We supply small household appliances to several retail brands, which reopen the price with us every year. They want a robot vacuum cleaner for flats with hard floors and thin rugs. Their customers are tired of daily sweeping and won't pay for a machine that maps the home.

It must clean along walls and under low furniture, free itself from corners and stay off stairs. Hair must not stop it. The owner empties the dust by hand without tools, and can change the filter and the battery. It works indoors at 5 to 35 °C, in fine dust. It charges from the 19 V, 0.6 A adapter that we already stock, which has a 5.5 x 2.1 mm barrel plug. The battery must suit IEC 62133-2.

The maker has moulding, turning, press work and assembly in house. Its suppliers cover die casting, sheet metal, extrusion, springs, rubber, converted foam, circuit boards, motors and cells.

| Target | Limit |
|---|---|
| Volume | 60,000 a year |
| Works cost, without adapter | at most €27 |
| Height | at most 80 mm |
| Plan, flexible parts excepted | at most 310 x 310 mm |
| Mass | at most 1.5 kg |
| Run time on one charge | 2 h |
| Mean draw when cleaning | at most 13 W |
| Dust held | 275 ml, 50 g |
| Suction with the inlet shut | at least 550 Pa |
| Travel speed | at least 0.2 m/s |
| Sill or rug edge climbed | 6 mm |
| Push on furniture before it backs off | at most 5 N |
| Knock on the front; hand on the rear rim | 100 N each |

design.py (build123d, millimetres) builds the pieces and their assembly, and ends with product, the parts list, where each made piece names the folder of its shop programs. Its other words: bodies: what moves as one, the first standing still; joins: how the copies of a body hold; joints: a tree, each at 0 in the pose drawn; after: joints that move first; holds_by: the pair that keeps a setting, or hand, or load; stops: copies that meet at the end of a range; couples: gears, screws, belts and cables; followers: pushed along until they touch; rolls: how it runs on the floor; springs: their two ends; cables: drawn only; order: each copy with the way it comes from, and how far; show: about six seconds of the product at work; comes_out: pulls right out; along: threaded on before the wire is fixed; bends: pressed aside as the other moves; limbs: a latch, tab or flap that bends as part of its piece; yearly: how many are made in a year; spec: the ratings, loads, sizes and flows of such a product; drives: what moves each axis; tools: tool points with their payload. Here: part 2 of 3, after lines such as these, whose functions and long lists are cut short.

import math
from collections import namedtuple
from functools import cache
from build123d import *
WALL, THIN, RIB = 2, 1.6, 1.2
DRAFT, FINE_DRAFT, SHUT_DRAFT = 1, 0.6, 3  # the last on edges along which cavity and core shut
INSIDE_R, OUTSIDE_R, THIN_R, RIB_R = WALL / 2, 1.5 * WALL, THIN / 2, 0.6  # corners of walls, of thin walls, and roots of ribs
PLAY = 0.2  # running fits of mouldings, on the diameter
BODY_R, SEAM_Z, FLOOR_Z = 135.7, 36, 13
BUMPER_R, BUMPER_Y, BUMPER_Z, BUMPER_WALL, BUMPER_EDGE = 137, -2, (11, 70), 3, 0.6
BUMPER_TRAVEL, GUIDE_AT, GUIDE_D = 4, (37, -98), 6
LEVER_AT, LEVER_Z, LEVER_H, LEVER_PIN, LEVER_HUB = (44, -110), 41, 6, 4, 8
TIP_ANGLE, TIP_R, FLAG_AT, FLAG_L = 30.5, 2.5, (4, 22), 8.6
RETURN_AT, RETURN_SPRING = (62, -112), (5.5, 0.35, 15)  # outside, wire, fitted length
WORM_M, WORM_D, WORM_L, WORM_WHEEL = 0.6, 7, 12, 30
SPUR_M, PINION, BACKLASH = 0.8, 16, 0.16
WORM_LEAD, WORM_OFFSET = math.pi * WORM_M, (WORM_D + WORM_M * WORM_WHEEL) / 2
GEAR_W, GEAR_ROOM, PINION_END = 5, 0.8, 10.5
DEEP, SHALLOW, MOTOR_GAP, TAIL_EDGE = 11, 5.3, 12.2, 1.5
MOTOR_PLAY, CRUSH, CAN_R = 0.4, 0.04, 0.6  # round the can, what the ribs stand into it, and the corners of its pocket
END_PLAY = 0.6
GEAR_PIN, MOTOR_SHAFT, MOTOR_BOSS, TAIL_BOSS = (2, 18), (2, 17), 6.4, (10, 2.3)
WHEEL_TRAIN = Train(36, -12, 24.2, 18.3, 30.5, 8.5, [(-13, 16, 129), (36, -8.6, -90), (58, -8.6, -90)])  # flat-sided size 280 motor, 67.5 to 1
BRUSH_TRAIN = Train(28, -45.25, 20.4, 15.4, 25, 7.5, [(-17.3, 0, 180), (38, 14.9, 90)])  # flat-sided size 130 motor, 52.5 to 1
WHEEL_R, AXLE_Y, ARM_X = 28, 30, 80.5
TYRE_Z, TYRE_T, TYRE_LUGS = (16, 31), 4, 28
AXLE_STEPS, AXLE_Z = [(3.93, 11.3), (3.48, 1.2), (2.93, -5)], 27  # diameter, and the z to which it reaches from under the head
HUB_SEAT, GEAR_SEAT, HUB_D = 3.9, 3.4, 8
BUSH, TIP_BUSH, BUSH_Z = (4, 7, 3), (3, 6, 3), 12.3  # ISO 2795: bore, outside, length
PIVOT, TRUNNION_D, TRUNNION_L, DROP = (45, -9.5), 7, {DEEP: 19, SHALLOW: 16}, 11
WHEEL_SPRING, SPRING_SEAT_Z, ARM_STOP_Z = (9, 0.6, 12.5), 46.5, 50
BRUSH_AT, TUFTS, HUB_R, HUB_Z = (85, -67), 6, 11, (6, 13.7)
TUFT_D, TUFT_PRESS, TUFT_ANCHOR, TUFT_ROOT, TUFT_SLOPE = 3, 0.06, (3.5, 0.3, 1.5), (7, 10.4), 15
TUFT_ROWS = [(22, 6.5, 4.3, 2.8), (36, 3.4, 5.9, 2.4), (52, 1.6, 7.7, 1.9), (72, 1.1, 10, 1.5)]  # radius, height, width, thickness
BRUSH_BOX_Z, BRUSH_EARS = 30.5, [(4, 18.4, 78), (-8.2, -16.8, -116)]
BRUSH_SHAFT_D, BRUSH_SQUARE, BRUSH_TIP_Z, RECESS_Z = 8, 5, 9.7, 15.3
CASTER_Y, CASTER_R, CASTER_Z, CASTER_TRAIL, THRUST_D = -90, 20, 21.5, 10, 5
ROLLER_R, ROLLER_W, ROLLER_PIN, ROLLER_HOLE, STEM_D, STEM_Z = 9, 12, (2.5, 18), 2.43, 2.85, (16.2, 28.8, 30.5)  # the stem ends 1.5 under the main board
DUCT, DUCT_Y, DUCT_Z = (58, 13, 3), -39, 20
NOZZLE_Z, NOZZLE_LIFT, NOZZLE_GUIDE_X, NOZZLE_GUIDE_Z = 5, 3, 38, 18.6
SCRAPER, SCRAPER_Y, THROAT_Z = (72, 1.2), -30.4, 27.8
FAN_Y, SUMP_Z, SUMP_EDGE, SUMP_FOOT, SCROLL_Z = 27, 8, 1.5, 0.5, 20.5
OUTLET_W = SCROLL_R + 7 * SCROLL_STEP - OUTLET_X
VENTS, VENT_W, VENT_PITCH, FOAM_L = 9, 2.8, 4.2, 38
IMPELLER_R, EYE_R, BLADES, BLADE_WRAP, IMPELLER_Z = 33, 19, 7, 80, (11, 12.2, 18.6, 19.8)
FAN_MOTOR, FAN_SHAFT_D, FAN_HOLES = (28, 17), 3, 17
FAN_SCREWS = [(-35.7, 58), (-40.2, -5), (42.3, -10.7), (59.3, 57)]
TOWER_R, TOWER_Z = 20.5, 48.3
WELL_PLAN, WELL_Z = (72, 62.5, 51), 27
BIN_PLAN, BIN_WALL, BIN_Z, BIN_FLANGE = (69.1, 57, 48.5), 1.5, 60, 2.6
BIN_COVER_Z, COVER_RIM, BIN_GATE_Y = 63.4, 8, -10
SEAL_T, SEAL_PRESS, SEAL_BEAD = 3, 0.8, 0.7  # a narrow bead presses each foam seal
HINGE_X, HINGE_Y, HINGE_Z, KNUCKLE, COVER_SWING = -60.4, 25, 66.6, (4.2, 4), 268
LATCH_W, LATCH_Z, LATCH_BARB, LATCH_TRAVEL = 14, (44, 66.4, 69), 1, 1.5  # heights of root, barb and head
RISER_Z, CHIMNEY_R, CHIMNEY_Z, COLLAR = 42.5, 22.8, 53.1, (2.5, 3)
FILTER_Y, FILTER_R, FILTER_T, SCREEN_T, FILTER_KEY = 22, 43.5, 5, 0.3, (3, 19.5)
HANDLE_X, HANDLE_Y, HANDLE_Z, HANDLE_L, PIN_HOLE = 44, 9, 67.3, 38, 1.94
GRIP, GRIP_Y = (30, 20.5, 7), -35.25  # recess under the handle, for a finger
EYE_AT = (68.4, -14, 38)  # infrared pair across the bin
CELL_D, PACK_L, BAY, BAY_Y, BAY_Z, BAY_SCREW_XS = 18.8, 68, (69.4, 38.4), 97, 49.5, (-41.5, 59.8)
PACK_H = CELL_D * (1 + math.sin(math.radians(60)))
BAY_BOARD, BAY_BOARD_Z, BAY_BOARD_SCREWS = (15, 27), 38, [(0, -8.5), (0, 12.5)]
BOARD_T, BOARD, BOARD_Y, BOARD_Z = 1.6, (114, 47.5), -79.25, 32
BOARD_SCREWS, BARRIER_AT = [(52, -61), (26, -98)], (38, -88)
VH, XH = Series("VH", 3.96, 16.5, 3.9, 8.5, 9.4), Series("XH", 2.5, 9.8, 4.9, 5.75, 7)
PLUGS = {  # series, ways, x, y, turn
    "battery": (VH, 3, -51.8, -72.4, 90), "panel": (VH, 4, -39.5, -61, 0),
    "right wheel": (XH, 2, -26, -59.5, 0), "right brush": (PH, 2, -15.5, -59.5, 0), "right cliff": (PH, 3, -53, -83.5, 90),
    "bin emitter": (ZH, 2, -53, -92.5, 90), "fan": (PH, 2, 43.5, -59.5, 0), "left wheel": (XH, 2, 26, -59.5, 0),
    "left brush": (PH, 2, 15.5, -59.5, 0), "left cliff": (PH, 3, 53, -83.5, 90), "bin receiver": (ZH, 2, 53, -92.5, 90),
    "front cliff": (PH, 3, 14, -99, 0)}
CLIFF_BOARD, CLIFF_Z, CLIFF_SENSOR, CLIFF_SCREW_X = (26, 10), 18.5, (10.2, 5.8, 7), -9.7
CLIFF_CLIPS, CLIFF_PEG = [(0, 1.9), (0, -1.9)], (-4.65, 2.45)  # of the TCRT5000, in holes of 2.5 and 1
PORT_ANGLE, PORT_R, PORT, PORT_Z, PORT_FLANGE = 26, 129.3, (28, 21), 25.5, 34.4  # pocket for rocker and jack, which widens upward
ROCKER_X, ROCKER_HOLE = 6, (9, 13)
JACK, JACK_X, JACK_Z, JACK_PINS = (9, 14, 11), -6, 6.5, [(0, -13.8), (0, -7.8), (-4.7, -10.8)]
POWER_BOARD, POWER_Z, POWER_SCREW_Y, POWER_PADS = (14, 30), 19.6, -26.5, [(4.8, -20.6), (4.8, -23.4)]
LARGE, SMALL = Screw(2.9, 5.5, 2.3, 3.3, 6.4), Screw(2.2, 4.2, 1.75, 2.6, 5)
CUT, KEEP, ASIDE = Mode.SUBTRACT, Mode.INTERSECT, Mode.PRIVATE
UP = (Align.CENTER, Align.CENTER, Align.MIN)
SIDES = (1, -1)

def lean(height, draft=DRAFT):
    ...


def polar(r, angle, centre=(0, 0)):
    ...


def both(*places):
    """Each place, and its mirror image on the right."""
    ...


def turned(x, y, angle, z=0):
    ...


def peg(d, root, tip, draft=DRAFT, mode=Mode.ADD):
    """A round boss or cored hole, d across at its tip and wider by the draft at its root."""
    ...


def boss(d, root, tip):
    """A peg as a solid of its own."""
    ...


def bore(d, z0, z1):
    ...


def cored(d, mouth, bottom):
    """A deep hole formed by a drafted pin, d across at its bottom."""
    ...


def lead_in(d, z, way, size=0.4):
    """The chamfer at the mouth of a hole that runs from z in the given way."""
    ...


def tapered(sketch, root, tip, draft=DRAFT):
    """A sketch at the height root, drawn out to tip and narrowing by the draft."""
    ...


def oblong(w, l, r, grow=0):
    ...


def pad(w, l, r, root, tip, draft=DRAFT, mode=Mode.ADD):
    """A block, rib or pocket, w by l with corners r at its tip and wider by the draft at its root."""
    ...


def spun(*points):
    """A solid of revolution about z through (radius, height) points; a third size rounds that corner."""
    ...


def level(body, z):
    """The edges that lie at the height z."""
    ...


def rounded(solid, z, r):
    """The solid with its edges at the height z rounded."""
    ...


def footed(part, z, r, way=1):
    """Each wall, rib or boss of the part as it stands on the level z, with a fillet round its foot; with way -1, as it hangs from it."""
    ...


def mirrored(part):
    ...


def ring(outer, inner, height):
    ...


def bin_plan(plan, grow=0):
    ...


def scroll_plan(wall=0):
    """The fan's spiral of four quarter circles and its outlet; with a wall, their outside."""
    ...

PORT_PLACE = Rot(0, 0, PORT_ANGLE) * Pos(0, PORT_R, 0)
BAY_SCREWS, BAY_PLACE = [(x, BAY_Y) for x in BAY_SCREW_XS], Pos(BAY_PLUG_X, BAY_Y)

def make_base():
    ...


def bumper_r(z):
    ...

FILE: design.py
LEVER_TIP = polar(bumper_r(LEVER_Z) - BUMPER_WALL - TIP_R - 0.05, TIP_ANGLE - 90, (-LEVER_AT[0], BUMPER_Y - LEVER_AT[1]))


def bar(a, b, width):
    """A rib of the lever from a to b, drafted both ways from the parting line."""
    with Locations(turned((a[0] + b[0]) / 2, (a[1] + b[1]) / 2, math.degrees(math.atan2(b[1] - a[1], b[0] - a[0])))):
        for side in SIDES:
            pad(math.dist(a, b), width, 0, 0, side * (LEVER_H / 2 - 0.3))


@cache
def make_left_lever():
    """Its nose follows the bumper and its flag cuts a light barrier."""
    seat = (RETURN_AT[0] - LEVER_AT[0], RETURN_AT[1] - LEVER_AT[1])
    with BuildPart() as lever:
        for side in SIDES:
            peg(LEVER_HUB, 0, side * LEVER_H / 2)
            with Locations(LEVER_TIP):
                peg(2 * TIP_R, 0, side * LEVER_H / 2)
            with Locations((seat[0], seat[1] - 1.1)):
                pad(RETURN_SPRING[0] + 1, 2, 0, 0, side * (LEVER_H / 2 - 0.1))
        bar((0, 0), LEVER_TIP, 2.6)
        bar((0, 0), (FLAG_AT[0] + 0.15, FLAG_AT[1] + 1), 2.2)
        bar(FLAG_AT, (FLAG_AT[0] - FLAG_L, FLAG_AT[1]), RIB)
        with Locations(Pos(*seat) * Rot(-90, 0, 0)):
            peg(3.4, -1, 3, 8)
        bore(LEVER_PIN + 2 * PLAY, -4, 4)
        with Locations(LEVER_TIP):
            bore(WALL, -4, 4)
    return lever.part


@cache
def make_right_lever():
    with BuildPart() as lever:
        add(make_left_lever())
        mirror(about=Plane.YZ, mode=Mode.REPLACE)
    return lever.part


# ---------------------------------------------------------------- gears and gearboxes

# A gearbox lies with its output shaft on z, its motor along +x, and its halves parted at z = 0.

def train_places(train):
    """The compound gear's centre, the worm's height and the motor's face."""
    centre = polar(SPUR_M * (PINION + train.teeth) / 2, train.angle)
    return centre, centre[1] + WORM_OFFSET, centre[0] + MOTOR_GAP


def gear_plan(module, teeth):
    """Involute teeth of 20 degrees, one of them on +x."""
    pitch = module * teeth / 2
    base, root, tip = pitch * math.cos(math.radians(20)), pitch - 1.25 * module, pitch + module
    roll = lambda r: math.degrees(math.tan(math.acos(base / r)) - math.acos(base / r))
    half = lambda r: 90 / teeth - math.degrees(BACKLASH * module / 2 / pitch) + roll(pitch) - roll(max(r, base))
    start = max(base, root + 0.15)
    with BuildSketch() as plan:
        with BuildLine():
            for k in range(teeth):
                at = lambda r, side, k=k: polar(r, 360 * k / teeth + side * half(r))
                for side in SIDES:
                    ThreePointArc(at(start, side), at(pitch, side), at(tip, side))
                Line(at(tip, -1), at(tip, 1))
                Polyline(at(start, 1), at(root, 1), at(root, -1, k + 1), at(start, -1, k + 1))
        make_face()
    return plan.sketch


def core_gear(inner, outer, z0, z1):
    """Thins a gear to a web between hub and rim."""
    with Locations((0, 0, z0 - 1), (0, 0, z1 - 1.5)):
        add(ring(2 * outer, 2 * inner, 2.5), mode=CUT)


def axle_seat(d, mouth, bottom, drilled):
    """Cored small, then drilled for a press fit on the axle's knurl."""
    cored(d - 0.4, mouth, bottom)
    lead_in(d, mouth, -1)
    if drilled:
        bore(d, mouth, bottom)


WORM_TIP_D, WORM_ROOT_D, WORM_ROOT_W = WORM_D + 2 * WORM_M, WORM_D - 2.5 * WORM_M, 0.44
WORM_BORE, WORM_RELIEF, WORM_EDGE = MOTOR_SHAFT[0], (2.2, 6), 0.4


@cache
def make_worm():
    """Right hand, one start; its far half is pressed on the knurl of the motor's shaft."""
    r0, r1 = WORM_ROOT_D / 2, WORM_TIP_D / 2 + 0.1
    flare = WORM_ROOT_W / 2 + (r1 - r0) * math.tan(math.radians(20))
    with BuildPart() as groove:
        with BuildLine():
            Helix(WORM_LEAD, WORM_LEAD, WORM_D / 2)
        with BuildSketch(Plane.XZ):
            Polygon((r0, -WORM_ROOT_W / 2), (r1, -flare), (r1, flare), (r0, WORM_ROOT_W / 2), align=None)
        sweep(is_frenet=True)
    with BuildPart() as worm:
        peg(WORM_TIP_D, 0, WORM_L, 0)
        chamfer(worm.edges().filter_by(GeomType.CIRCLE), WORM_EDGE)
        for k in range(-4, 4):
            with Locations((0, 0, WORM_L / 2 + k * WORM_LEAD)):
                add(groove.part, mode=CUT, clean=False)
        bore(WORM_BORE, -1, WORM_L + 1)
        bore(WORM_RELIEF[0], -1, WORM_RELIEF[1])
        lead_in(WORM_RELIEF[0], 0, 1, 0.3)
    return worm.part


@cache
def make_compound_gear():
    """The worm's wheel has straight teeth; their backlash takes the worm's lead angle of 5 degrees."""
    with BuildPart() as gear:
        extrude(gear_plan(WORM_M, WORM_WHEEL), amount=GEAR_W / 2, both=True)
        extrude(Pos(0, 0, GEAR_W / 2) * gear_plan(SPUR_M, PINION), amount=PINION_END - GEAR_W / 2, dir=(0, 0, 1))
        add(spun((2.2, -3), (6.6, -3), (6.5, 0.5), (4, 0.5), (3.9, 2.5), (2.6, 2.5), (2.4, 0.5)), mode=CUT)
        bore(GEAR_PIN[0] + PLAY, -GEAR_W, PINION_END + 1)
        lead_in(GEAR_PIN[0] + PLAY, PINION_END, -1, 0.3)
    return gear.part


@cache
def make_wheel_gear(drilled=True):
    with BuildPart() as gear:
        extrude(Pos(0, 0, GEAR_W) * gear_plan(SPUR_M, WHEEL_TRAIN.teeth), amount=GEAR_W, dir=(0, 0, 1))
        core_gear(3.5, 11.4, GEAR_W, 2 * GEAR_W)
        peg(HUB_D, 1.5 * GEAR_W, 0.8)
        peg(HUB_D, 1.5 * GEAR_W, PINION_END)
        axle_seat(GEAR_SEAT, PINION_END, 0, drilled)
    return gear.part


@cache
def make_brush_gear():
    """With the brush's shaft and its square tip; the hub seats on the shoulder, clear of the gate's mark."""
    shoulder, tip = BRUSH_BOX_Z - HUB_Z[1], BRUSH_BOX_Z - BRUSH_TIP_Z - PLAY
    with BuildPart() as gear:
        extrude(Pos(0, 0, GEAR_W) * gear_plan(SPUR_M, BRUSH_TRAIN.teeth), amount=GEAR_W, dir=(0, 0, 1))
        core_gear(3.5, 8.4, GEAR_W, 2 * GEAR_W)
        peg(BRUSH_SHAFT_D - 0.4, 1.5 * GEAR_W, 2)
        peg(BRUSH_SHAFT_D + 3, 1.5 * GEAR_W, PINION_END)
        peg(BRUSH_SHAFT_D - 0.1, PINION_END - 1, shoulder, FINE_DRAFT)
        pad(BRUSH_SQUARE, BRUSH_SQUARE, 0.8, shoulder - 1, tip, FINE_DRAFT)
        chamfer(gear.faces().sort_by(Axis.Z)[-1].edges(), 0.3)
        cored(4.1, 1, shoulder - 2.5)
        cored(SMALL.pilot - 0.05, shoulder - 3, tip + 0.1)
    return gear.part


def lug(place, width, height):
    """An ear at (x, y) that reaches back into the wall, which lies against its angle."""
    with Locations(turned(*place) * Pos(-1.6, 0)):
        pad(width + 3.2, width, width / 2 - 0.05, 0, height)


def motor_notches(train):
    """For the motor's two bosses, and a slot in which its terminals stand free."""
    _, worm_y, face = train_places(train)
    with BuildPart() as notches:
        for x, d in ((face - 1, MOTOR_BOSS + 0.1), (face + train.motor_l + 1, TAIL_BOSS[0] + MOTOR_PLAY)):
            with Locations((x, worm_y)):
                Cylinder(d / 2, 4, rotation=(0, 90, 0))
        with Locations((face + train.motor_l + 1, worm_y)):
            pad(3.6, 2 * train.poles + 2.4, 0, -1, 1.8, SHUT_DRAFT)
        with Locations((face + train.motor_l / 2, worm_y)):
            pad(train.motor_l + 5, 40, 0, -1, TAIL_BOSS[0] / 2 + 1, SHUT_DRAFT, KEEP)
    return notches.part


def gearbox_half(train, depth, ears=()):
    """The walls round gears, worm and motor, rising from the parting to depth; the deep half takes the screws."""
    centre, worm_y, face = train_places(train)
    output_d, compound_d = SPUR_M * (train.teeth + 2) + 2 * GEAR_ROOM, WORM_M * (WORM_WHEEL + 2) + 2 * GEAR_ROOM
    deep, middle, roof = depth == DEEP, (face + train.motor_l / 2, worm_y), (train.motor_flat + MOTOR_PLAY) / 2

    def rooms(wall, root, top):
        with BuildPart() as room:
            peg(output_d + 2 * wall, root, top)
            with Locations(centre):
                peg(compound_d + 2 * wall, root, top)
            with Locations((centre[0] + 1.2, worm_y)):
                pad(compound_d - 2.8 + 2 * wall, WORM_TIP_D + 2 + 2 * wall, 1 + wall, root, top)
            fillet(level(room, top), THIN_R + wall / 2)
        return room.part

    def barrel(wall, root):
        length, r = train.motor_l + MOTOR_PLAY + 2 * wall, (train.motor_d + MOTOR_PLAY) / 2 + wall
        with BuildPart() as can, Locations(middle):
            pad(length, 40, 0, root, roof + wall, FINE_DRAFT)
            if wall:
                chamfer(can.edges().group_by(Axis.Z)[-1].sort_by(Axis.X)[-1], TAIL_EDGE)
                with Locations((length / 2 + r - TAIL_EDGE - 30, 0)):
                    Cone(60, 0, 60, rotation=(0, 90, 0), mode=KEEP)
            Cylinder(r, 60, rotation=(0, 90, 0), mode=KEEP)
            if not wall:
                fillet([edge for edge in can.edges() if edge.center().Z > 0 and edge.bounding_box().size.X < 1], CAN_R)
        return can.part

    with BuildPart() as half:
        add([rooms(THIN, 0, depth + WALL), barrel(THIN, 0)])
        for place in train.lugs:
            lug(place, SMALL.boss, WALL)
            if deep:
                with Locations(turned(*place)):
                    peg(SMALL.boss, 0, 7)
                    with Locations((-3, 0)):
                        pad(3.6, WALL, 0, 0, 6.5)
        for place, width, height in ears:
            lug(place, width, height)
        add([rooms(0, -1, depth), barrel(0, -1), motor_notches(train)], mode=CUT)

        # Crush ribs: the screws clamp them on the can's flats, which take its torque, and against both its ends
        with Locations(middle), GridLocations(1, 0.6 * train.motor_flat, 1, 2):
            pad(train.motor_l - 4, 0.5, 0, roof + 0.3, train.motor_flat / 2 - CRUSH, 30)
            with GridLocations(train.motor_l + RIB - 2 * CRUSH, 1, 2, 1):
                add(spun((0, roof - 3), (RIB / 2 - 0.3, roof - 3), (RIB / 2, roof - 2), (RIB / 2, roof + 0.3), (0, roof + 0.3)))

        # Seat of the gear pin
        end = PINION_END if deep else GEAR_W / 2
        with Locations(centre):
            peg(5, depth + 1, end + PLAY)
            bore(GEAR_PIN[0] + 0.05, 0, DEEP + 1.1 if deep else GEAR_PIN[1] - DEEP - 0.9)

        # Screws, each in a spigot that locates the halves
        with Locations(*[place[:2] for place in train.lugs]):
            if deep:
                peg(3.6, 1, -0.7, 5)
                cored(SMALL.pilot - 0.05, -1, 5.8)
            else:
                peg(3.8, -0.1, 0.9, 5, CUT)
                bore(SMALL.hole, 0, WALL + 1)
    return half.part


def wheel_box_half(depth):
    seat, stop = SPRING_SEAT_Z - WHEEL_R, ARM_STOP_Z - WHEEL_R
    with BuildPart() as spring_seat:
        with Locations(Rot(-90, 0, 0)):
            peg(WHEEL_SPRING[0] + 2, seat - 1.9, seat, 0)
            peg(WHEEL_SPRING[0] - 2.6, seat - 1, stop, 8)
        split(bisect_by=Plane.XY)
    with BuildPart() as gussets:  # between the trunnion and the motor's barrel
        with Locations((PIVOT[0], PIVOT[1] + 5.8)), GridLocations(4.6, 1, 2, 1):
            pad(THIN - 0.2, 10.6, 0, 1, WHEEL_TRAIN.motor_flat / 2 + 1)
        with Locations((PIVOT[0], train_places(WHEEL_TRAIN)[1])):
            Cylinder((WHEEL_TRAIN.motor_d + THIN) / 2, 10, rotation=(0, 90, 0), mode=CUT)
    with BuildPart() as half:
        add(gearbox_half(WHEEL_TRAIN, depth, [((*PIVOT, -90), TRUNNION_D + 0.6, 7)]))
        add([spring_seat.part, gussets.part])
        with Locations(PIVOT):
            peg(TRUNNION_D - 0.1, 6, TRUNNION_L[depth], FINE_DRAFT)
            peg(3.8, TRUNNION_L[depth] + 1, WALL, FINE_DRAFT, CUT)
        (inner, outer, length), mouth, bottom = (BUSH, BUSH_Z + BUSH[2], PINION_END + PLAY) if depth == DEEP else (TIP_BUSH, 0, depth + WALL)
        way = math.copysign(1, bottom - mouth)
        add(footed(boss(outer + 2 * THIN, depth + 1, mouth), depth + WALL * (depth == DEEP), THIN_R, -way))
        peg(outer + 2 * THIN, depth + 1, bottom)
        if depth == DEEP:
            guard = spun((6.9, depth + 1), (8.4, depth + 1), (8.3, TYRE_Z[0] + 2), (7, TYRE_Z[0] + 2))  # keeps hair out
            add(footed(guard, depth + WALL, THIN_R))

        # Seat of the bush, which lies between a shoulder and the hub of the wheel or gear
        cored(inner + 0.8, mouth, bottom + way)
        bore(outer - 0.05, mouth - way, mouth + way * length)
        lead_in(outer - 0.05, mouth, way, 0.3)
    return half.part


def brush_box_half(depth):
    with BuildPart() as half:
        add(gearbox_half(BRUSH_TRAIN, depth, [(place, LARGE.boss + 0.6, THIN) for place in BRUSH_EARS]))
        with Locations(*[place[:2] for place in BRUSH_EARS]):
            bore(LARGE.hole, -1, WALL + 1)
        if depth == DEEP:
            peg(BRUSH_SHAFT_D + 3, depth + 1, PINION_END + PLAY)
            add(footed(boss(BRUSH_SHAFT_D + 3, depth + 1, BRUSH_BOX_Z - RECESS_Z - 0.1), depth + WALL, RIB_R))
            cored(BRUSH_SHAFT_D + PLAY, depth - 1, BRUSH_BOX_Z - RECESS_Z)
            lead_in(BRUSH_SHAFT_D + PLAY + 0.1, PINION_END + PLAY, 1, 0.3)
        else:
            add(footed(boss(7, depth + 1, -1.3), depth, THIN_R, -1))
            peg(3.9, -1, -PINION_END, FINE_DRAFT)
            peg(3.6, depth + WALL + 1, 0, mode=CUT)
            peg(1.6, 1, -7.5, mode=CUT)
    return half.part


@cache
def make_left_wheel_case():
    return wheel_box_half(DEEP)


@cache
def make_right_wheel_case():
    return mirrored(make_left_wheel_case())


@cache
def make_right_wheel_cap():
    return wheel_box_half(SHALLOW)


@cache
def make_left_wheel_cap():
    return mirrored(make_right_wheel_cap())


@cache
def make_left_brush_case():
    return brush_box_half(DEEP)


@cache
def make_right_brush_case():
    return mirrored(make_left_brush_case())


@cache
def make_right_brush_cap():
    return brush_box_half(SHALLOW)


@cache
def make_left_brush_cap():
    return mirrored(make_right_brush_cap())


# ---------------------------------------------------------------- wheels and caster

AXLE_HEAD, AXLE_KNURLS = (7, 1.4), [(1.8, 9.5), (17, 25.5)]
STEM_HEAD, STEM_KNURL, FORK_Z = (5.5, 1.2), (17, 21), 2 * ROLLER_R + 0.5
CLIP_GROOVE_W, CLIP = 0.65, (2.3, 6.3, 0.6)  # DIN 6799: groove, outside, thickness


def shank(*steps):
    """Radii and heights from the tip of a stepped pin up to its head at z = 0; a step is a diameter and the z where it ends."""
    d, tip = steps[-1]
    points = [(0, tip), (d / 2 - 0.4, tip), (d / 2, tip + 0.4)]
    for (small, _), (large, z) in zip(steps[::-1], steps[-2::-1]):
        points += [(small / 2, z - 0.7), (large / 2, z)]
    return [*points, (steps[0][0] / 2, 0)]


AXLE_SHANK, STEM_SHANK = shank(*[(d, z - AXLE_Z) for d, z in AXLE_STEPS]), shank((STEM_D, STEM_Z[0] - STEM_Z[2]))


def headed_pin(points, head):
    """A shank along -z under a flat head."""
    with BuildPart() as pin:
        add(spun(*points, (0, 0)))
        peg(head[0], 0, head[1], 0)
        chamfer(pin.edges().sort_by(Axis.Z)[-1], 0.3)
    return pin.part


@cache
def make_axle():
    """Knurled where the gear and the hub sit; stepped, so that the gear's knurl passes the outer bush."""
    return headed_pin(AXLE_SHANK, AXLE_HEAD)

@cache
def make_wheel_hub(drilled=True):
    r, z0, z1, web = WHEEL_R - TYRE_T, *TYRE_Z, AXLE_Z - 1
    with BuildPart() as hub:
        add(spun((0, z0 - 0.4), (4.3, z0 - 0.4), (4.5, web - WALL, INSIDE_R), (r - WALL, web - WALL, INSIDE_R), (r - WALL + 0.15, z0), (r - 0.15, z0),
                 (r, web - 1), (r - 0.1, z1), (r - WALL + 0.1, z1), (r - WALL, web, INSIDE_R), (4.6, web, RIB_R), (4.5, AXLE_Z), (0, AXLE_Z)))
        with BuildPart(mode=ASIDE) as spokes, PolarLocations(r / 2 + 3, 6):
            pad(r - 8.5, RIB, 0, web - 1, z1 - 1.5)
        add(footed(spokes.part, web, RIB_R))
        with PolarLocations(r, 12):  # keys for the tyre
            pad(2, 3, 0, web - 1, z0 + 2)
            pad(2, 3, 0, web - 1, z1 - 2, 2.6)
        axle_seat(HUB_SEAT, AXLE_Z, z0 - 1, drilled)
    return hub.part


@cache
def make_tyre():
    with BuildPart() as tyre:
        with Locations((0, 0, TYRE_Z[0])):
            add(ring(2 * WHEEL_R, 2 * (WHEEL_R - TYRE_T - 0.5), TYRE_Z[1] - TYRE_Z[0]))
        with BuildSketch(Plane.XY.offset(TYRE_Z[0])):
            with PolarLocations(WHEEL_R, TYRE_LUGS, 180 / TYRE_LUGS):
                Circle(1.1)
        extrude(amount=TYRE_Z[1] - TYRE_Z[0], mode=CUT)
        add(make_wheel_hub(), mode=CUT)
    return tyre.part


@cache
def make_caster_fork():
    """A yoke that bears on a small collar; its cheeks lie behind the roller's front."""
    roof, top, front, rear, cheek_x = FORK_Z, FORK_Z + WALL, -3.5, CASTER_TRAIL + 3.7, ROLLER_W / 2 + 1.6
    with BuildPart() as fork:
        with BuildSketch(Plane.YZ) as side:
            Polygon((front, roof), (front, STEM_Z[0]), (CASTER_TRAIL - 2, ROLLER_R - 3.5), (rear, ROLLER_R - 3.5), (rear, roof), align=None)
            fillet(side.vertices().group_by(Axis.Y)[0], 3)
        extrude(amount=ROLLER_W, both=True)
        with Locations(*both((cheek_x, (front + rear) / 2))):
            pad(2.4, rear - front - 0.3, 0, roof, ROLLER_R - 4, FINE_DRAFT, KEEP)
        with Locations((0, (front + rear) / 2)):
            pad(2 * cheek_x + 2.6, rear - front - 0.1, 0.5, roof, top)
        with Locations((0, front + THIN / 2 + 0.1)):
            pad(2 * cheek_x, THIN, 0, roof + 0.5, STEM_Z[0] + 0.2)
        peg(STEM_D + 3.6, roof + 0.5, STEM_Z[0])
        peg(THRUST_D, top - 0.5, CASTER_Z, 10)
        with Locations((0, CASTER_TRAIL, ROLLER_R)):
            Cylinder(ROLLER_HOLE / 2, 30, rotation=(0, 90, 0), mode=CUT)
        bore(STEM_D - 0.06, STEM_Z[0] - 1, CASTER_Z + 1)
        lead_in(STEM_D - 0.06, STEM_Z[0], 1)
    return fork.part


@cache
def make_caster_stem():
    """Knurled into the fork, and grooved for a DIN 6799 clip."""
    with BuildPart() as stem:
        add(headed_pin(STEM_SHANK, STEM_HEAD))
        with Locations((0, 0, STEM_Z[0] - STEM_Z[1] - CLIP_GROOVE_W)):
            add(ring(CLIP[1], CLIP[0], CLIP_GROOVE_W), mode=CUT)
    return stem.part


@cache
def make_caster_roller():
    half = ROLLER_W / 2
    with BuildPart() as roller:
        with BuildSketch(Plane.XZ):
            with BuildLine():
                ThreePointArc((ROLLER_R - 0.9, -half + 0.4), (ROLLER_R, 0), (ROLLER_R - 0.9, half - 0.4))
                for side in SIDES:
                    Polyline((ROLLER_R - 0.9, side * (half - 0.4)), (ROLLER_R - 2.5, side * (half - 0.4)), (ROLLER_R - 2.7, side),
                             (2.9, side), (2.7, side * half), (0, side * half))
                Line((0, half), (0, -half))
            make_face()
        revolve(axis=Axis.Z)
        for side in SIDES:
            cored(ROLLER_PIN[0] + PLAY, side * (half + 1), 0)
    return roller.part


# ---------------------------------------------------------------- side brushes

TUFT_PLANE = Plane(origin=(TUFT_ROOT[0], 0, TUFT_ROOT[1]), x_dir=(0, 1, 0), z_dir=(math.cos(math.radians(TUFT_SLOPE)), 0, -math.sin(math.radians(TUFT_SLOPE))))


@cache
def make_brush_hub(drilled=True):
    low, top = HUB_Z
    with BuildPart() as hub:
        add(spun((0, low), (HUB_R - 1.2, low), (HUB_R - 0.2, low + 1), (HUB_R, top), (HUB_R - 3.4, top), (HUB_R - 3.6, low + THIN),
                 (4.9, low + THIN), (4.7, top), (0, top)))
        pad(BRUSH_SQUARE + 0.15, BRUSH_SQUARE + 0.15, 0.6, top + 1, BRUSH_TIP_Z, FINE_DRAFT, CUT)
        peg(SMALL.head + 0.8, low - 1, BRUSH_TIP_Z - 1.4, mode=CUT)
        bore(SMALL.hole, low, top)
        if drilled:
            with PolarLocations(0, TUFTS), Locations(TUFT_PLANE.location):
                bore(TUFT_D, -0.5, 6)
    return hub.part


@cache
def make_tuft():
    """Nylon bristles, bent by the floor; they are doubled over an anchor that bites into the hub."""
    with BuildPart() as tuft:
        with BuildSketch(TUFT_PLANE.offset(5)):
            Circle((TUFT_D + TUFT_PRESS) / 2)
        for r, z, width, thickness in TUFT_ROWS:
            with BuildSketch(Plane(origin=(r, 0, z), x_dir=(0, 1, 0), z_dir=(1, 0, 0))):
                Ellipse(width / 2, thickness / 2)
        loft()
        with Locations(TUFT_PLANE.location):
            peg(TUFT_D + TUFT_PRESS, 0, 5, 0)
            pad(*TUFT_ANCHOR[:2], 0, 1, 1 + TUFT_ANCHOR[2], 0)
        with BuildSketch():
            for y in (-3, -1, 1, 3):
                Polygon((32, y * 0.5 - 0.05), (75, y - 0.2), (75, y + 0.2), (32, y * 0.5 + 0.05), align=None)
        extrude(amount=8, mode=CUT)
    return tuft.part


@cache
def make_felt_washer():
    """Keeps dust from the shaft, and takes the bristles' thrust."""
    return ring(18, BRUSH_SHAFT_D + 0.2, 1.5)


# ---------------------------------------------------------------- nozzle

@cache
def make_nozzle():
    """A tray that floats over the floor, with a ramp in front and two bars across its mouth."""
    rim, floor = FLOOR_Z - NOZZLE_LIFT, NOZZLE_Z + THIN
    with BuildPart() as nozzle:
        for inset, low, mode in ((0, NOZZLE_Z, Mode.ADD), (1.4, floor, CUT)):
            for z, length, shift in ((low, 23.2 - 1.5 * inset, 0.7 - inset / 4), (rim, 28.5 - 2.4 * inset, -1.7 + inset / 5)):
                with BuildSketch(Plane.XY.offset(z)):
                    with Locations((0, shift)):
                        RectangleRounded(88 - 2 * inset + (z - NOZZLE_Z) * 1.2, length, 6 - inset)
            loft(ruled=True, mode=mode)
        pad(DUCT[0] - 0.6, DUCT[1] - 0.6, DUCT[2] - 0.3, floor - 1, DUCT_Z - NOZZLE_LIFT - 0.5, FINE_DRAFT)
        with Locations(*both((NOZZLE_GUIDE_X, 0))):
            peg(GUIDE_D - 0.1, floor - 1, NOZZLE_GUIDE_Z, FINE_DRAFT)
        fillet(level(nozzle, floor), THIN_R)
        fillet(level(nozzle, NOZZLE_Z), THIN_R + THIN)
        pad(DUCT[0] - 3.5, DUCT[1] - 3.5, 1.3, DUCT_Z, NOZZLE_Z - 1, FINE_DRAFT, CUT)
        with Locations(*both((DUCT[0] / 6, 0))):
            pad(THIN, DUCT[1] - 2, 0, NOZZLE_Z, NOZZLE_Z + 2.5)
        with Locations(*both((NOZZLE_GUIDE_X, 0))):
            cored(LARGE.pilot - 0.15, NOZZLE_GUIDE_Z + 1, floor)
        with Locations((0, SCRAPER_Y - DUCT_Y)):
            pad(SCRAPER[0] + PLAY, SCRAPER[1], 0, NOZZLE_Z - 1, floor + 0.1, 0, CUT)
    return nozzle.part


@cache
def make_scraper():
    """Its height lies along y. Its ends rise to let the bristles pass; head and barb hold it in the nozzle's slot."""
    half, floor, barb = SCRAPER[0] / 2, NOZZLE_Z + THIN, SCRAPER[1] / 2 + 0.4
    with BuildPart() as scraper:
        with BuildSketch():
            Polygon((-half, floor), (-half, 3.4), (-half + 8, 3), (-half + 14, 0.5), (half - 14, 0.5), (half - 8, 3), (half, 3.4), (half, floor), align=None)
        extrude(amount=SCRAPER[1] / 2, both=True)
        with Locations((0, floor + THIN / 2)):
            Box(SCRAPER[0] + 2, THIN, 2.8)
        with BuildSketch(Plane.YZ):
            Polygon((NOZZLE_Z - 0.1, -barb), (NOZZLE_Z - 0.1, barb), (NOZZLE_Z - 1.4, 0.5), (NOZZLE_Z - 1.4, -0.5), align=None)
        extrude(amount=half - 3, both=True)
    return scraper.part


@cache
def make_throat():
    """A soft sleeve, stretched over the duct; its thin lip flares out, and folds under the bin with little force."""
    with BuildPart() as throat:
        extrude(Pos(0, 0, DUCT_Z - 4) * oblong(*DUCT, 2.8), amount=4 + RIB)
        for neck, waist, lip, mode in ((1.3, 1.15, 2.55, Mode.ADD), (0.2, 0.4, 1.8, CUT)):
            for grow, z in ((neck, DUCT_Z), (waist, THROAT_Z - 2.2), (lip, THROAT_Z)):
                with BuildSketch(Plane.XY.offset(z)):
                    add(oblong(*DUCT, grow))
            loft(ruled=True, mode=mode)
        extrude(Pos(0, 0, DUCT_Z - 5) * oblong(*DUCT, THIN - 0.15), amount=5, mode=CUT)
    return throat.part


# ---------------------------------------------------------------- fan

FAN_FACE_Z = SCROLL_Z + WALL
FAN_LEAD_ANGLE, IMPELLER_BORE = -35, FAN_SHAFT_D - 0.03


@cache
def make_fan_cover():
    """Roofs the scroll and carries the motor in its inlet."""
    with BuildPart() as cover:
        with BuildSketch(Plane.XY.offset(SCROLL_Z)):
            add(scroll_plan(THIN))
            with Locations(*FAN_SCREWS):
                Circle(3.6)
                Circle(SMALL.hole / 2, mode=CUT)
        extrude(amount=WALL, dir=(0, 0, 1))
        with BuildSketch(Plane.XY.offset(SCROLL_Z)):
            with Locations((0, FAN_Y)):
                Circle(EYE_R)
                Circle(FAN_MOTOR[0] / 2, mode=CUT)
                with PolarLocations(EYE_R - 2, 4, FAN_LEAD_ANGLE):
                    Rectangle(10, 4, mode=CUT)
                Circle(4.1)
                with GridLocations(FAN_HOLES, 1, 2, 1):
                    Circle(1.4)
        extrude(amount=WALL, mode=CUT)
    return cover.part


@cache
def make_impeller(drilled=True):
    """Backward-curved blades for turning anticlockwise, seen from above."""
    z0, z1, z2, _ = IMPELLER_Z
    inner, outer = EYE_R - 1, IMPELLER_R - 0.8
    with BuildPart() as impeller:
        add(spun((0, z0), (IMPELLER_R + RIB_R, z0), (IMPELLER_R + RIB_R, z1), (6, z1, 2), (3.5, z1 + 1.5, INSIDE_R), (3.4, z2 - 1), (0, z2 - 1)))
        with BuildSketch() as blade:
            with BuildLine() as line:
                ThreePointArc(polar(inner, 0), polar(math.sqrt(inner * outer) - 0.2, -BLADE_WRAP / 2), polar(outer, -BLADE_WRAP))
            SlotArc(line.edge(), RIB + 0.2)
        with PolarLocations(0, BLADES):
            add(footed(tapered(blade.sketch, z1 - 0.5, z2), z1, RIB_R))
            with Locations(polar(math.sqrt(inner * outer) - 0.2, -BLADE_WRAP / 2)):  # pins for the shroud
                peg(0.9, z2 - 0.1, z2 + 0.9, 3)
        cored(IMPELLER_BORE - 0.6, z2, z0 - 0.1)
        lead_in(IMPELLER_BORE, z2 - 1, -1)
        if drilled:
            bore(IMPELLER_BORE, z0 - 1, z2)
    return max(impeller.solids(), key=lambda solid: solid.volume)


@cache
def make_shroud():
    with BuildPart() as shroud:
        with BuildSketch(Plane.XY.offset(IMPELLER_Z[2])):
            Circle(IMPELLER_R)
            Circle(EYE_R, mode=CUT)
            with PolarLocations(math.sqrt((EYE_R - 1) * (IMPELLER_R - 0.8)) - 0.2, BLADES, -BLADE_WRAP / 2):
                Circle(0.6, mode=CUT)
        extrude(amount=IMPELLER_Z[3] - IMPELLER_Z[2])
    return shroud.part


@cache
def make_fan_gasket():
    """It closes over the motor's leads."""
    return ring(2 * EYE_R + 11, 2 * EYE_R + 1, 3.5)


@cache
def make_tower_gasket():
    return ring(2 * TOWER_R, 2 * TOWER_R - 8, SEAL_T)


@cache
def make_exhaust_foam():
    """An open-cell mat, stuck on the vents; the air passes through it."""
    with BuildPart() as foam:
        pad(OUTLET_W - 2 * THIN_R, FOAM_L, 1, 0, 2, 0)
    return foam.part


# ---------------------------------------------------------------- dust bin

FLAP, FLAP_T, FLAP_Y, FLAP_HINGE_Y = (60, 14.5), 0.5, -38.8, -42.5
BEAD_Z = BIN_COVER_Z - SEAL_T + SEAL_PRESS
LATCH_X = BIN_PLAN[1] + 4.35  # the arm's outer face, under its barb
SKIRT_ON_COLLAR, FILTER_OFFSET = CHIMNEY_R + 0.7 * COLLAR[0], (0, FILTER_Y - FAN_Y)
BIN_KNUCKLES, COVER_KNUCKLES = ([(HINGE_X, end * (HINGE_Y + way * (KNUCKLE[1] + PLAY) / 2)) for end in SIDES] for way in SIDES)


def knuckles(places, root, hole):
    """The two eyes that one leaf of the cover's hinge has."""
    with BuildPart() as eyes:
        with Locations(*places):
            pad(KNUCKLE[0] - 0.1, KNUCKLE[1] - 0.1, 0, root, HINGE_Z + KNUCKLE[0] / 2, FINE_DRAFT)
        fillet(eyes.edges().filter_by(Axis.Y).group_by(Axis.Z)[-1], KNUCKLE[0] / 2 - 0.1)
        with Locations((HINGE_X, 0, HINGE_Z)):
            Cylinder(hole / 2, 4 * HINGE_Y, rotation=(90, 0, 0), mode=CUT)
    return eyes.part


def latch():
    """A leaf on the bin's left wall: a thumb presses it in, and its barb lets go of the cover's ear."""
    (root, barb, head), wall, parting = LATCH_Z, BIN_PLAN[1], BIN_Z - BIN_WALL
    with BuildPart() as leaf:
        with BuildSketch(Plane.XZ) as side:
            Polygon((wall - 0.5, root - 2), (LATCH_X - 0.3, root - 2), (LATCH_X, barb), (LATCH_X + LATCH_BARB + 0.1, barb),
                    (LATCH_X + LATCH_BARB + 0.1, barb + 0.5), (LATCH_X - 0.45, head), (LATCH_X - 1.35, head), (LATCH_X - 2, root),
                    (wall + 0.8, root), (wall + 0.62, BIN_Z), (wall - 0.5, BIN_Z), align=None)
            fillet(side.vertices().group_by(Axis.Y)[1], 0.7)
        extrude(amount=LATCH_W, both=True)
        with BuildPart(mode=KEEP), Locations((LATCH_X, 0)):
            for tip in (root - 3, head + 1):
                pad(20, LATCH_W - 2 * lean(tip - parting, SHUT_DRAFT), 0, parting, tip, SHUT_DRAFT)
    return leaf.part


@cache
def make_bin():
    floor = WELL_Z + BIN_WALL
    with BuildPart() as tub:
        add(footed(tapered(bin_plan(BIN_PLAN, lean(BIN_Z - WELL_Z)), BIN_Z, WELL_Z), BIN_Z - BIN_WALL, THIN_R, -1))
        extrude(Pos(0, 0, BIN_Z) * bin_plan(BIN_PLAN, BIN_FLANGE), amount=-BIN_WALL)
        with Locations((BIN_PLAN[1] + 3.12, 0)):
            pad(5, LATCH_W + 4, 0, BIN_Z + 1, BIN_Z - 2 * BIN_WALL, 0, CUT)
        add([latch(), knuckles(BIN_KNUCKLES, BIN_Z - BIN_WALL, PIN_HOLE)])
        add(rounded(tapered(bin_plan(BIN_PLAN, lean(BIN_Z + 1 - WELL_Z) - BIN_WALL), BIN_Z + 1, floor), floor, THIN_R), mode=CUT)
        with BuildSketch(Plane.XY.offset(BIN_Z)):
            add(bin_plan(BIN_PLAN, SEAL_BEAD - 0.5))
            add(bin_plan(BIN_PLAN, -0.5), mode=CUT)
        extrude(amount=BEAD_Z - BIN_Z)

        # Inlet riser, and the chimney over the fan motor with a bead for its gasket and a key for the filter
        with BuildPart():
            with BuildPart(mode=ASIDE) as towers:
                with Locations((0, DUCT_Y - 0.1)):
                    pad(DUCT[0] + 5, DUCT[1] + 4.8, 2, floor - 1, RISER_Z)
                with Locations((0, FAN_Y)):
                    peg(2 * CHIMNEY_R, floor - 1, CHIMNEY_Z)
            add(footed(towers.part, floor, THIN_R))
            extrude(Pos(0, 0, WELL_Z) * bin_plan(BIN_PLAN, -0.2), amount=BIN_Z - WELL_Z, mode=KEEP)
        fillet(ShapeList(level(tub, RISER_Z)).sort_by(Axis.Y)[0], THIN_R)
        with BuildPart(mode=CUT) as rooms:
            with Locations((0, DUCT_Y)):
                pad(DUCT[0] + 2, DUCT[1] + 2, DUCT[2] + 1, WELL_Z - 1, RISER_Z - BIN_WALL, FINE_DRAFT)
            with Locations((0, FAN_Y)):
                peg(2 * (CHIMNEY_R - BIN_WALL), WELL_Z - 1, CHIMNEY_Z - BIN_WALL)
                peg(2 * (CHIMNEY_R - BIN_WALL), WELL_Z - 0.1, WELL_Z + 1, 45)  # lead-in, which clears the tower's foot
            fillet(level(rooms, RISER_Z - BIN_WALL) + level(rooms, CHIMNEY_Z - BIN_WALL), THIN_R)
        with Locations((0, FLAP_HINGE_Y + 5.2)):
            pad(DUCT[0] - 2, 9.6, 2, RISER_Z + 1, RISER_Z - 2, mode=CUT)
        with Locations((0, FAN_Y)):
            bore(2 * TOWER_R - 8, TOWER_Z, BIN_Z)
            with Locations((0, 0, TOWER_Z + SEAL_T - SEAL_PRESS)):
                add(ring(2 * TOWER_R - 4 + SEAL_BEAD, 2 * TOWER_R - 4 - SEAL_BEAD, 2))
            with Locations((0, -FILTER_KEY[1])):
                peg(FILTER_KEY[0] - 0.4, CHIMNEY_Z - 0.5, CHIMNEY_Z + 2.5, 3)
    return tub.part


@cache
def make_flap():
    """Bonded along its front edge; the air lifts it."""
    with BuildPart() as flap, Locations((0, FLAP_Y)):
        pad(*FLAP, 1.5, RISER_Z, RISER_Z + FLAP_T, 0)
    return flap.part


def hinge_notches(play):
    """Room for the bin's knuckles, in the edge of the cover and of its seal."""
    with BuildSketch() as notches, Locations(*BIN_KNUCKLES):
        Rectangle(KNUCKLE[0] + 2 * play, KNUCKLE[1] + 2 * play)
    return notches.sketch


@cache
def make_bin_cover():
    low, top = BIN_COVER_Z, BIN_COVER_Z + BIN_WALL
    width, length, depth = GRIP
    with BuildPart() as cover:
        extrude(Pos(0, 0, low) * (bin_plan(BIN_PLAN, BIN_FLANGE) - hinge_notches(0.3)), amount=BIN_WALL)
        add(footed(tapered(bin_plan(BIN_PLAN, -1.3), low, low - COVER_RIM, 2), low, RIB_R, -1))
        add(rounded(tapered(bin_plan(BIN_PLAN, -2.7 + lean(COVER_RIM + 1, FINE_DRAFT)), low - COVER_RIM - 1, low, FINE_DRAFT), low, RIB_R), mode=CUT)
        add(knuckles(COVER_KNUCKLES, low, 2 + PLAY))
        with Locations(*BIN_KNUCKLES):  # grooves pass the bin's knuckles, so that the open cover lies flat against the wall
            pad(2 * (HINGE_Z - BIN_Z + 2), KNUCKLE[1] + 0.6, 0, top + 0.1, HINGE_Z - KNUCKLE[0] / 2 - 0.15, 3, CUT)

        # The ear: the barb catches on its outer bar, and the window's inner edge stops the latch
        inner, outer = LATCH_X - 1.45 - LATCH_TRAVEL, LATCH_X + 0.1
        with Locations((outer + RIB - 3.3, 0)):
            pad(6.5, LATCH_W + 6, 1, low, LATCH_Z[1] - 0.1)
        with Locations(((inner + outer) / 2, 0)):
            pad(outer - inner, LATCH_W + 0.6, 0, low - 0.1, LATCH_Z[1], 1, CUT)

        # Recess for a finger, under the handle
        bowl, recess = (rounded(tapered(oblong(width, length - 0.4, 5, wall), top, top - depth - wall, 8), top - depth - wall, THIN_R + wall) for wall in (BIN_WALL, 0))
        with Locations((0, GRIP_Y)):
            add(footed(bowl, low, THIN_R, -1))
            add(recess, mode=CUT)

        # Lugs for the handle
        with BuildPart() as lugs:
            with Locations(*both((HANDLE_X + 4.3, HANDLE_Y))):
                pad(4, 5, 0, top - 0.5, HANDLE_Z + 2.4)
            fillet(lugs.edges().filter_by(Axis.X).group_by(Axis.Z)[-1], 2.3)
        with Locations((0, HANDLE_Y, HANDLE_Z)):
            Cylinder(PIN_HOLE / 2, 2 * HANDLE_X + 16, rotation=(0, 90, 0), mode=CUT)
    return cover.part


@cache
def make_handle():
    """A bail that lies flat on the cover."""
    with BuildPart() as handle:
        with BuildSketch(Plane.XY.offset(-2.4)):
            with Locations((0, -HANDLE_L / 2 + 10)):
                RectangleRounded(2 * HANDLE_X + 4, HANDLE_L + 20, 14)
            with Locations((0, -HANDLE_L / 2 + 15)):
                RectangleRounded(2 * HANDLE_X - 4, HANDLE_L + 10, 13, mode=CUT)
            with Locations((0, 20)):
                Rectangle(120, 40, mode=CUT)
        extrude(amount=3.4)
        with Locations(*both((HANDLE_X, 0))):
            Cylinder(2.3, 4, rotation=(0, 90, 0))
            Cylinder(1 + PLAY / 2, 5, rotation=(0, 90, 0), mode=CUT)
    return handle.part


@cache
def make_bin_seal():
    with BuildPart() as seal:
        with BuildSketch():
            add(bin_plan(BIN_PLAN, BIN_FLANGE - 0.3))
            add(bin_plan(BIN_PLAN, -1), mode=CUT)
            add(hinge_notches(0.2), mode=CUT)
            with Locations((LATCH_X - 0.7, 0)):
                Rectangle(5, LATCH_W + 2, mode=CUT)
        extrude(amount=SEAL_T)
    return seal.part


@cache
def make_filter_frame():
    """Its origin is on the chimney's axis. Put in upside down or turned, it stands high on its posts or on the key, and the cover won't shut."""
    low, seat, r, hub = CHIMNEY_Z, CHIMNEY_Z + RIB, FILTER_R, SKIRT_ON_COLLAR
    foot, top, bead = low - COLLAR[1] - 0.8, seat + SCREEN_T + FILTER_T, r - RIB / 2
    with BuildPart() as frame:
        with BuildSketch(Plane.XY.offset(low)):
            with PolarLocations(hub + r / 2, 8):
                Rectangle(r - RIB, RIB)
            with Locations(FILTER_OFFSET):
                Circle(bead, mode=KEEP)
        extrude(amount=RIB)
        with BuildPart():  # webs under the spokes hold the rim up against its seal
            with PolarLocations(hub + RIB - 0.3 + r / 2, 8):
                pad(r, RIB - 2 * lean(low - foot), 0, low, foot)
            with Locations(FILTER_OFFSET):
                add(spun((0, foot), (hub, foot), (bead, low), (0, low)), mode=KEEP)
        with Locations(FILTER_OFFSET):
            add(spun((r - RIB, low), (r + 0.1, low), (r, BIN_Z), (bead + SEAL_BEAD / 2, BEAD_Z), (bead - SEAL_BEAD / 2, BEAD_Z), (r - RIB + 0.1, BIN_Z)))
        add(spun((FILTER_KEY[1] - 2, low), (hub, low, RIB_R), (hub + 0.1, foot + 0.6), (hub + 0.6, foot), (hub + RIB, foot), (hub + RIB + 0.1, low),
                 (hub + RIB, top), (hub + 0.1, top), (hub, seat, RIB_R), (FILTER_KEY[1] - 2, seat)))
        with PolarLocations(FILTER_KEY[1] + 1, 3, 90):
            pad(4, RIB, 0, seat - 0.5, BIN_COVER_Z - 0.4)
        with Locations((0, 1 - FILTER_KEY[1])):
            pad(FILTER_KEY[0] + PLAY, FILTER_KEY[0] + 2.4, 1, low - 1, seat + 1, 0, CUT)
    return frame.part


@cache
def make_filter_seal():
    return ring(2 * FILTER_R + 1.2, 2 * FILTER_R - 4.4, SEAL_T)


@cache
def make_filter_collar():
    """Seals the filter's skirt on the chimney, and holds it there while the bin is tipped out."""
    return ring(2 * (CHIMNEY_R + COLLAR[0]), 2 * CHIMNEY_R, COLLAR[1])


@cache
def make_battery_pad():
    with BuildPart() as foam:
        pad(44, 14, 1, 0, 2, 0)
    return foam.part


# ---------------------------------------------------------------- boards

def bare_board(size, radius, holes, hole_d, centre=(0, 0)):
    with BuildPart() as board:
        with BuildSketch():
            with Locations(centre):
                RectangleRounded(*size, radius)
            with Locations(*holes):
                Circle(hole_d / 2, mode=CUT)
        extrude(amount=BOARD_T)
    return board.part


def posts(ways):
    """The pins of a VH header, from its middle."""
    return [((k - (ways - 1) / 2) * VH.pitch, 0.55) for k in range(ways)]


@cache
def make_main_board(drilled=True):
    with BuildPart() as board:
        add(bare_board(BOARD, 3, both(*BOARD_SCREWS), 3.2, (0, BOARD_Y)))
        for series, ways, *place in PLUGS.values():
            if drilled and series == VH:
                with Locations(turned(*place)), Locations(*posts(ways)):
                    bore(1.7, -1, BOARD_T + 1)
    return board.part


@cache
def make_cliff_board(drilled=True):
    with BuildPart() as board:
        add(bare_board(CLIFF_BOARD, 1, [(CLIFF_SCREW_X, 0)], 2.4))
        if drilled:
            for places, d in ((CLIFF_CLIPS, 2.5), ([CLIFF_PEG], 1)):
                with Locations(*places):
                    bore(d, -1, BOARD_T + 1)
    return board.part


@cache
def make_battery_board(drilled=True):
    with BuildPart() as board:
        add(bare_board(BAY_BOARD, 1, BAY_BOARD_SCREWS, 2.4, (0, 2)))
        if drilled:
            with Locations(*[(x, -y) for x, y in posts(3)]):
                bore(1.7, -1, BOARD_T + 1)
    return board.part


@cache
def make_power_board(drilled=True):
    with BuildPart() as board:
        add(bare_board(POWER_BOARD, 1, [(0, POWER_SCREW_Y)], 2.4, (0, -POWER_BOARD[1] / 2 - 0.3)))
        if drilled:
            with Locations(*JACK_PINS):
                bore(1.6, -1, BOARD_T + 1)
    return board.part


# ---------------------------------------------------------------- bought parts

def make_motor(train):
    """A brushed motor's can, its face on z = 0 and its terminals on x."""
    with BuildPart() as motor:
        peg(train.motor_d, 0, -train.motor_l, 0)
        chamfer(motor.edges().filter_by(GeomType.CIRCLE), 0.6)
        Box(40, train.motor_flat, 80, mode=KEEP)
        peg(MOTOR_BOSS, 0, 1.6, 0)
        peg(TAIL_BOSS[0], -train.motor_l, -train.motor_l - TAIL_BOSS[1], 0)
        with Locations(*both((train.poles, 0))):
            pad(0.5, 2, 0, -train.motor_l, -train.motor_l - 4, 0)
        bore(MOTOR_SHAFT[0] + 0.06, -train.motor_l, 2)
        bore(train.motor_flat - 4, -train.motor_l + 4, -3)
    return motor.part


def make_armature(train):
    with BuildPart() as armature:
        peg(MOTOR_SHAFT[0], -train.motor_l + END_PLAY, MOTOR_SHAFT[1], 0)
        peg(MOTOR_SHAFT[0] + 0.08, MOTOR_SHAFT[1] - 4.5, MOTOR_SHAFT[1] - 0.5, 0)  # knurl
        peg(train.motor_flat - 4.6, -train.motor_l + 4 + END_PLAY / 2, -3 - END_PLAY / 2, 0)
    return armature.part


def make_fan_stator():
    d, length = FAN_MOTOR
    with BuildPart() as stator:
        peg(d, 0, length, 0)
        chamfer(stator.edges().sort_by(Axis.Z)[-1], 1)
        peg(8, 0, -WALL, 0)
        bore(FAN_SHAFT_D + 0.06, -3, length - 1)
        bore(d - 4, 4.5, length - 2.5)
        with GridLocations(FAN_HOLES, 1, 2, 1):
            bore(2.5, -1, 3.8)
    return stator.part


def make_fan_rotor():
    with BuildPart() as rotor:
        peg(FAN_SHAFT_D, IMPELLER_Z[0] + 0.3 - FAN_FACE_Z, FAN_MOTOR[1] - 1.1, 0)
        peg(FAN_SHAFT_D + 0.05, IMPELLER_Z[1] - FAN_FACE_Z, IMPELLER_Z[2] - 1.5 - FAN_FACE_Z, 0)  # knurl
        peg(FAN_MOTOR[0] - 4.6, 4.6, FAN_MOTOR[1] - 2.6, 0)
    return rotor.part


def make_battery():
    cells = [(-CELL_D / 2, CELL_D / 2), (CELL_D / 2, CELL_D / 2), (0, PACK_H - CELL_D / 2)]
    with BuildPart() as pack:
        with BuildSketch(Plane.YZ):
            with Locations(*cells):
                Circle(CELL_D / 2)
            Polygon(*[(y * 1.45, z + (z - 14.8) * 0.45) for y, z in cells], align=None)
        extrude(amount=PACK_L / 2, both=True)
        with Locations((0, -9, 21)):  # protection board
            Box(PACK_L - 4, 6, 12, rotation=(-30, 0, 0))
    return pack.part


@cache
def make_socket(series, ways):
    """A shrouded JST header, with the slot that keys its plug."""
    span, depth, top = series.pitch * (ways - 1), series.depth, series.shroud
    with BuildPart() as socket:
        pad(span + series.ends, depth, 0, 0, top, 0)
        pad(span + series.ends - 1, depth - 1, 0, 1.5, top + 1, 0, CUT)
        with Locations((0, depth / 2 - 0.25)):
            pad(span, 1, 0, 2, top + 1, 0, CUT)
    return socket.part


@cache
def make_plug(series, ways):
    span, depth, neck = series.pitch * (ways - 1), series.depth, series.shroud + 0.1
    with BuildPart() as plug:
        pad(span + series.ends - 0.96, depth - 1, 0, 1.5, neck, 0)
        pad(span + series.ends - 0.1, depth - 0.1, 0, neck, series.height, 0)
        with Locations((0, depth / 2 - 0.35)):
            pad(span - 0.2, 0.6, 0, 2.5, neck, 0)
    return plug.part


def make_power_socket(ways):
    """JST VH header: a wafer, its posts, and the wall that the plug's latch locks on."""
    length = ways * VH.pitch
    with BuildPart() as socket:
        with Locations((0, -0.85)):
            pad(length, 6.8, 0, 0, 3.2, 0)
        with Locations((0, 3.4)):
            pad(length - 2.4, 1.7, 0, 0, VH.shroud, 0)
        with Locations(*posts(ways)):
            peg(1.14, -3.7, 10.9, 0)
    return socket.part


def make_power_plug(ways):
    with BuildPart() as plug:
        with Locations((0, -0.9)):
            pad(ways * VH.pitch, 6.7, 0, 3.2, VH.height, 0)
        with BuildSketch(Plane.YZ):  # latch
            Polygon((2, 11), (4.35, 11), (4.35, 5), (5.5, 5), (5.5, 15.5), (4.35, 15.5), (4.35, 12.5), (2, 12.5), align=None)
        extrude(amount=2.5, both=True)
        with Locations(*posts(ways)):
            bore(1.1, 3, 11.5)
    return plug.part


def make_barrier():
    with BuildPart() as fork:
        Box(6.4, 13.5, 10.6, align=UP)
        pad(8, 5.2, 0, 2.6, 11, 0, CUT)
    return fork.part


def make_cliff_sensor():
    with BuildPart() as sensor:
        pad(*CLIFF_SENSOR[:2], 0.5, 0, 1.5 - CLIFF_SENSOR[2], 0)
        with GridLocations(4.4, 1, 2, 1), Locations((0, 0, 1.5 - CLIFF_SENSOR[2])):
            Sphere(1.5)
        pad(0.8, CLIFF_SENSOR[1], 0, -1, -CLIFF_SENSOR[2], 0)
        with Locations(*CLIFF_CLIPS):
            pad(1.6, 1.4, 0, -1, 3.5, 0)
        with Locations(CLIFF_PEG):
            peg(0.8, -1, 1, 0)
    return sensor.part


def make_infrared_lamp():
    with BuildPart() as lamp:
        peg(3, 0, 5.2, 0)
        fillet(lamp.edges().sort_by(Axis.Z)[-1], 1.4)
        peg(3.8, 0, 1, 0)
        pad(3, 0.5, 0, 0, -4, 0)
    return lamp.part


def make_jack():
    """Takes a 5.5 x 2.1 barrel plug from +y."""
    with BuildPart() as jack:
        with Locations((0, -7.1)):
            pad(*JACK[:2], 0, 0, JACK[2], 0)
        with Locations(*JACK_PINS):
            pad(1, 0.9, 0, 2, -3, 0)
        with Locations(Pos(0, 0, JACK_Z) * Rot(90, 0, 0)):
            bore(6.3, -1, 10)
            peg(2, 11, 1.5, 0)
    return jack.part


def make_rocker():
    with BuildPart() as rocker:
        pad(*[size - PLAY for size in ROCKER_HOLE], 0, 0, -11, 0)
        pad(ROCKER_HOLE[0] + 1.5, ROCKER_HOLE[1] + 2, 0.5, 0, 1.5, 0)
        with BuildSketch(Plane.YZ):
            Polygon((-5.5, 1), (5.5, 1), (5.5, 3.8), (0, 2.4), (-5.5, 1.8), align=None)
        extrude(amount=3.5, both=True)
        with BuildSketch(Plane.YZ):  # wings that snap behind the panel
            for side in SIDES:
                Polygon(*[(side * (ROCKER_HOLE[1] / 2 + y), z) for y, z in ((-0.5, -THIN), (0.4, -THIN), (0, -6), (-0.5, -6))][::-side], align=None)
        extrude(amount=2, both=True)
        with GridLocations(1, 5, 1, 2):
            pad(3.7, 0.5, 0, -11, -16, 0)
    return rocker.part


def make_screw(size, length, head="pan"):
    """A cross-recessed screw; a countersunk one has its top on z = 0."""
    r, top = size.head / 2, 0 if head == "countersunk" else 0.83 * size.d
    crown = {"pan": [(size.d / 2, 0), (r, 0), (r, top * 0.55), (r * 0.65, top)],
             "washer": [(size.d / 2, 0), (4.5, 0), (4.5, 0.7), (r, 0.7), (r, top * 0.6), (r * 0.65, top)],
             "countersunk": [(size.d / 2, size.d / 2 - r), (r, 0)]}[head]
    with BuildPart() as screw:
        add(spun((0, -length), (0.1 * size.d, -length), (size.d / 2, 0.8 * size.d - length), *crown, (0, top)))
        with PolarLocations(0, 2, 0, 180):
            pad(r * 0.8, 0.5, 0, top + 0.1, top - 0.4 * size.d, 8, CUT)
    return screw.part

def make_motor_screw():
    with BuildPart() as screw:
        add(spun((0, -5), (1.25, -5), (1.25, 0), (2.5, 0), (2.5, 0.9), (1.45, 2.1), (0, 2.1)))
        with PolarLocations(0, 2, 0, 180):
            pad(2, 0.5, 0, 2.2, 1, 8, CUT)
    return screw.part


def make_dowel(d, length):
    with BuildPart() as dowel:
        peg(d, 0, length, 0)
        chamfer(dowel.edges().filter_by(GeomType.CIRCLE), d / 10)
    return dowel.part


def make_bush(inner, outer, length):
    with BuildPart() as bush:
        add(ring(outer, inner, length))
        chamfer(bush.edges().filter_by(GeomType.CIRCLE), 0.3)
    return bush.part


def make_clip():
    with BuildPart() as clip:
        add(ring(CLIP[1], CLIP[0], CLIP[2]))
        with Locations((3, 0)):
            Box(6, 0.84 * CLIP[0], 2, mode=CUT)
    return clip.part


def make_spring(outer, wire, length):
    return ring(outer, outer - 2 * wire, length)


def make_wheel_spring():
    return make_spring(*WHEEL_SPRING)


def make_return_spring():
    return make_spring(*RETURN_SPRING)


def filter_layer(thickness):
    with BuildPart() as layer:
        with BuildSketch():
            with Locations(FILTER_OFFSET):
                Circle(FILTER_R - RIB)
            Circle(SKIRT_ON_COLLAR + RIB + 0.1, mode=CUT)
        extrude(amount=thickness)
    return layer.part


def make_filter():
    return filter_layer(FILTER_T)


def make_screen():
    return filter_layer(SCREEN_T)


# ---------------------------------------------------------------- places

FLIP = Rot(180, 0, 0)
BOARD_TOP = BOARD_Z + BOARD_T
WHEEL_BOX = {side: Plane((side * ARM_X, AXLE_Y, WHEEL_R), (0, 1, 0), (1, 0, 0)).location for side in SIDES}
BRUSH_BOX = {side: Plane((side * BRUSH_AT[0], BRUSH_AT[1], BRUSH_BOX_Z), (0, 1, 0), (0, 0, -side)).location for side in SIDES}
BOXES = [(boxes[side], train, side) for boxes, train in ((WHEEL_BOX, WHEEL_TRAIN), (BRUSH_BOX, BRUSH_TRAIN)) for side in SIDES]
PANEL_PLACE = PORT_PLACE * Plane((0, 0, PORT_Z), (-1, 0, 0), (0, 1, 0)).location
POWER_PLACE = PORT_PLACE * Pos(JACK_X, 0, POWER_Z)
PLUG_PLACES = {name: turned(x, y, angle, BOARD_TOP) for name, (*_, x, y, angle) in PLUGS.items()}
BAY_BOARD_PLACE = BAY_PLACE * Pos(0, 0, BAY_BOARD_Z)
PLUG_PLACES["pack"] = BAY_BOARD_PLACE * FLIP
EYES = {side: Plane((side * (EYE_AT[0] + 1.03), *EYE_AT[1:]), (0, 1, 0), (-side, 0, 0)).location for side in SIDES}


def facing(side):
    """Turns a gear over for a right-hand gearbox."""
    return Location() if side > 0 else FLIP


def pinion_turn(train):
    """The compound gear's angle at which it meshes with the output gear."""
    return train.angle + 180 + (train.angle * train.teeth + 180) / PINION


def motor_place(box, train, side):
    _, worm_y, face = train_places(train)
    return box * Plane((face, worm_y, 0), (0, -1, 0), (-1, 0, 0)).location


def worm_place(box, train, side):
    return motor_place(box, train, side) * Pos(0, 0, MOTOR_GAP - WORM_L / 2) * Rot(0, 0, (90 - pinion_turn(train)) * WORM_WHEEL)


def compound_place(box, train, side):
    return box * turned(*train_places(train)[0], pinion_turn(train)) * facing(side)


def output_place(box, train, side):
    return box * facing(side)


def brush_place(side):
    return Pos(side * BRUSH_AT[0], BRUSH_AT[1])


if __name__ == "__main__":
    large, small = make_screw(LARGE, 9.5), make_screw(SMALL, 6.5)
    sunk, guide = make_screw(LARGE, 9.5, "countersunk"), make_screw(LARGE, 8, "washer")
    of_kind = lambda *kind: [PLUG_PLACES[name] for name in PLUGS if PLUGS[name][:2] == kind]
    at_bumper, at_fan, at_caster = Pos(0, BUMPER_Y), Pos(0, FAN_Y), Pos(0, CASTER_Y)
    assembly = Compound(children=[
        Pos() * make_base(),  # Base-1
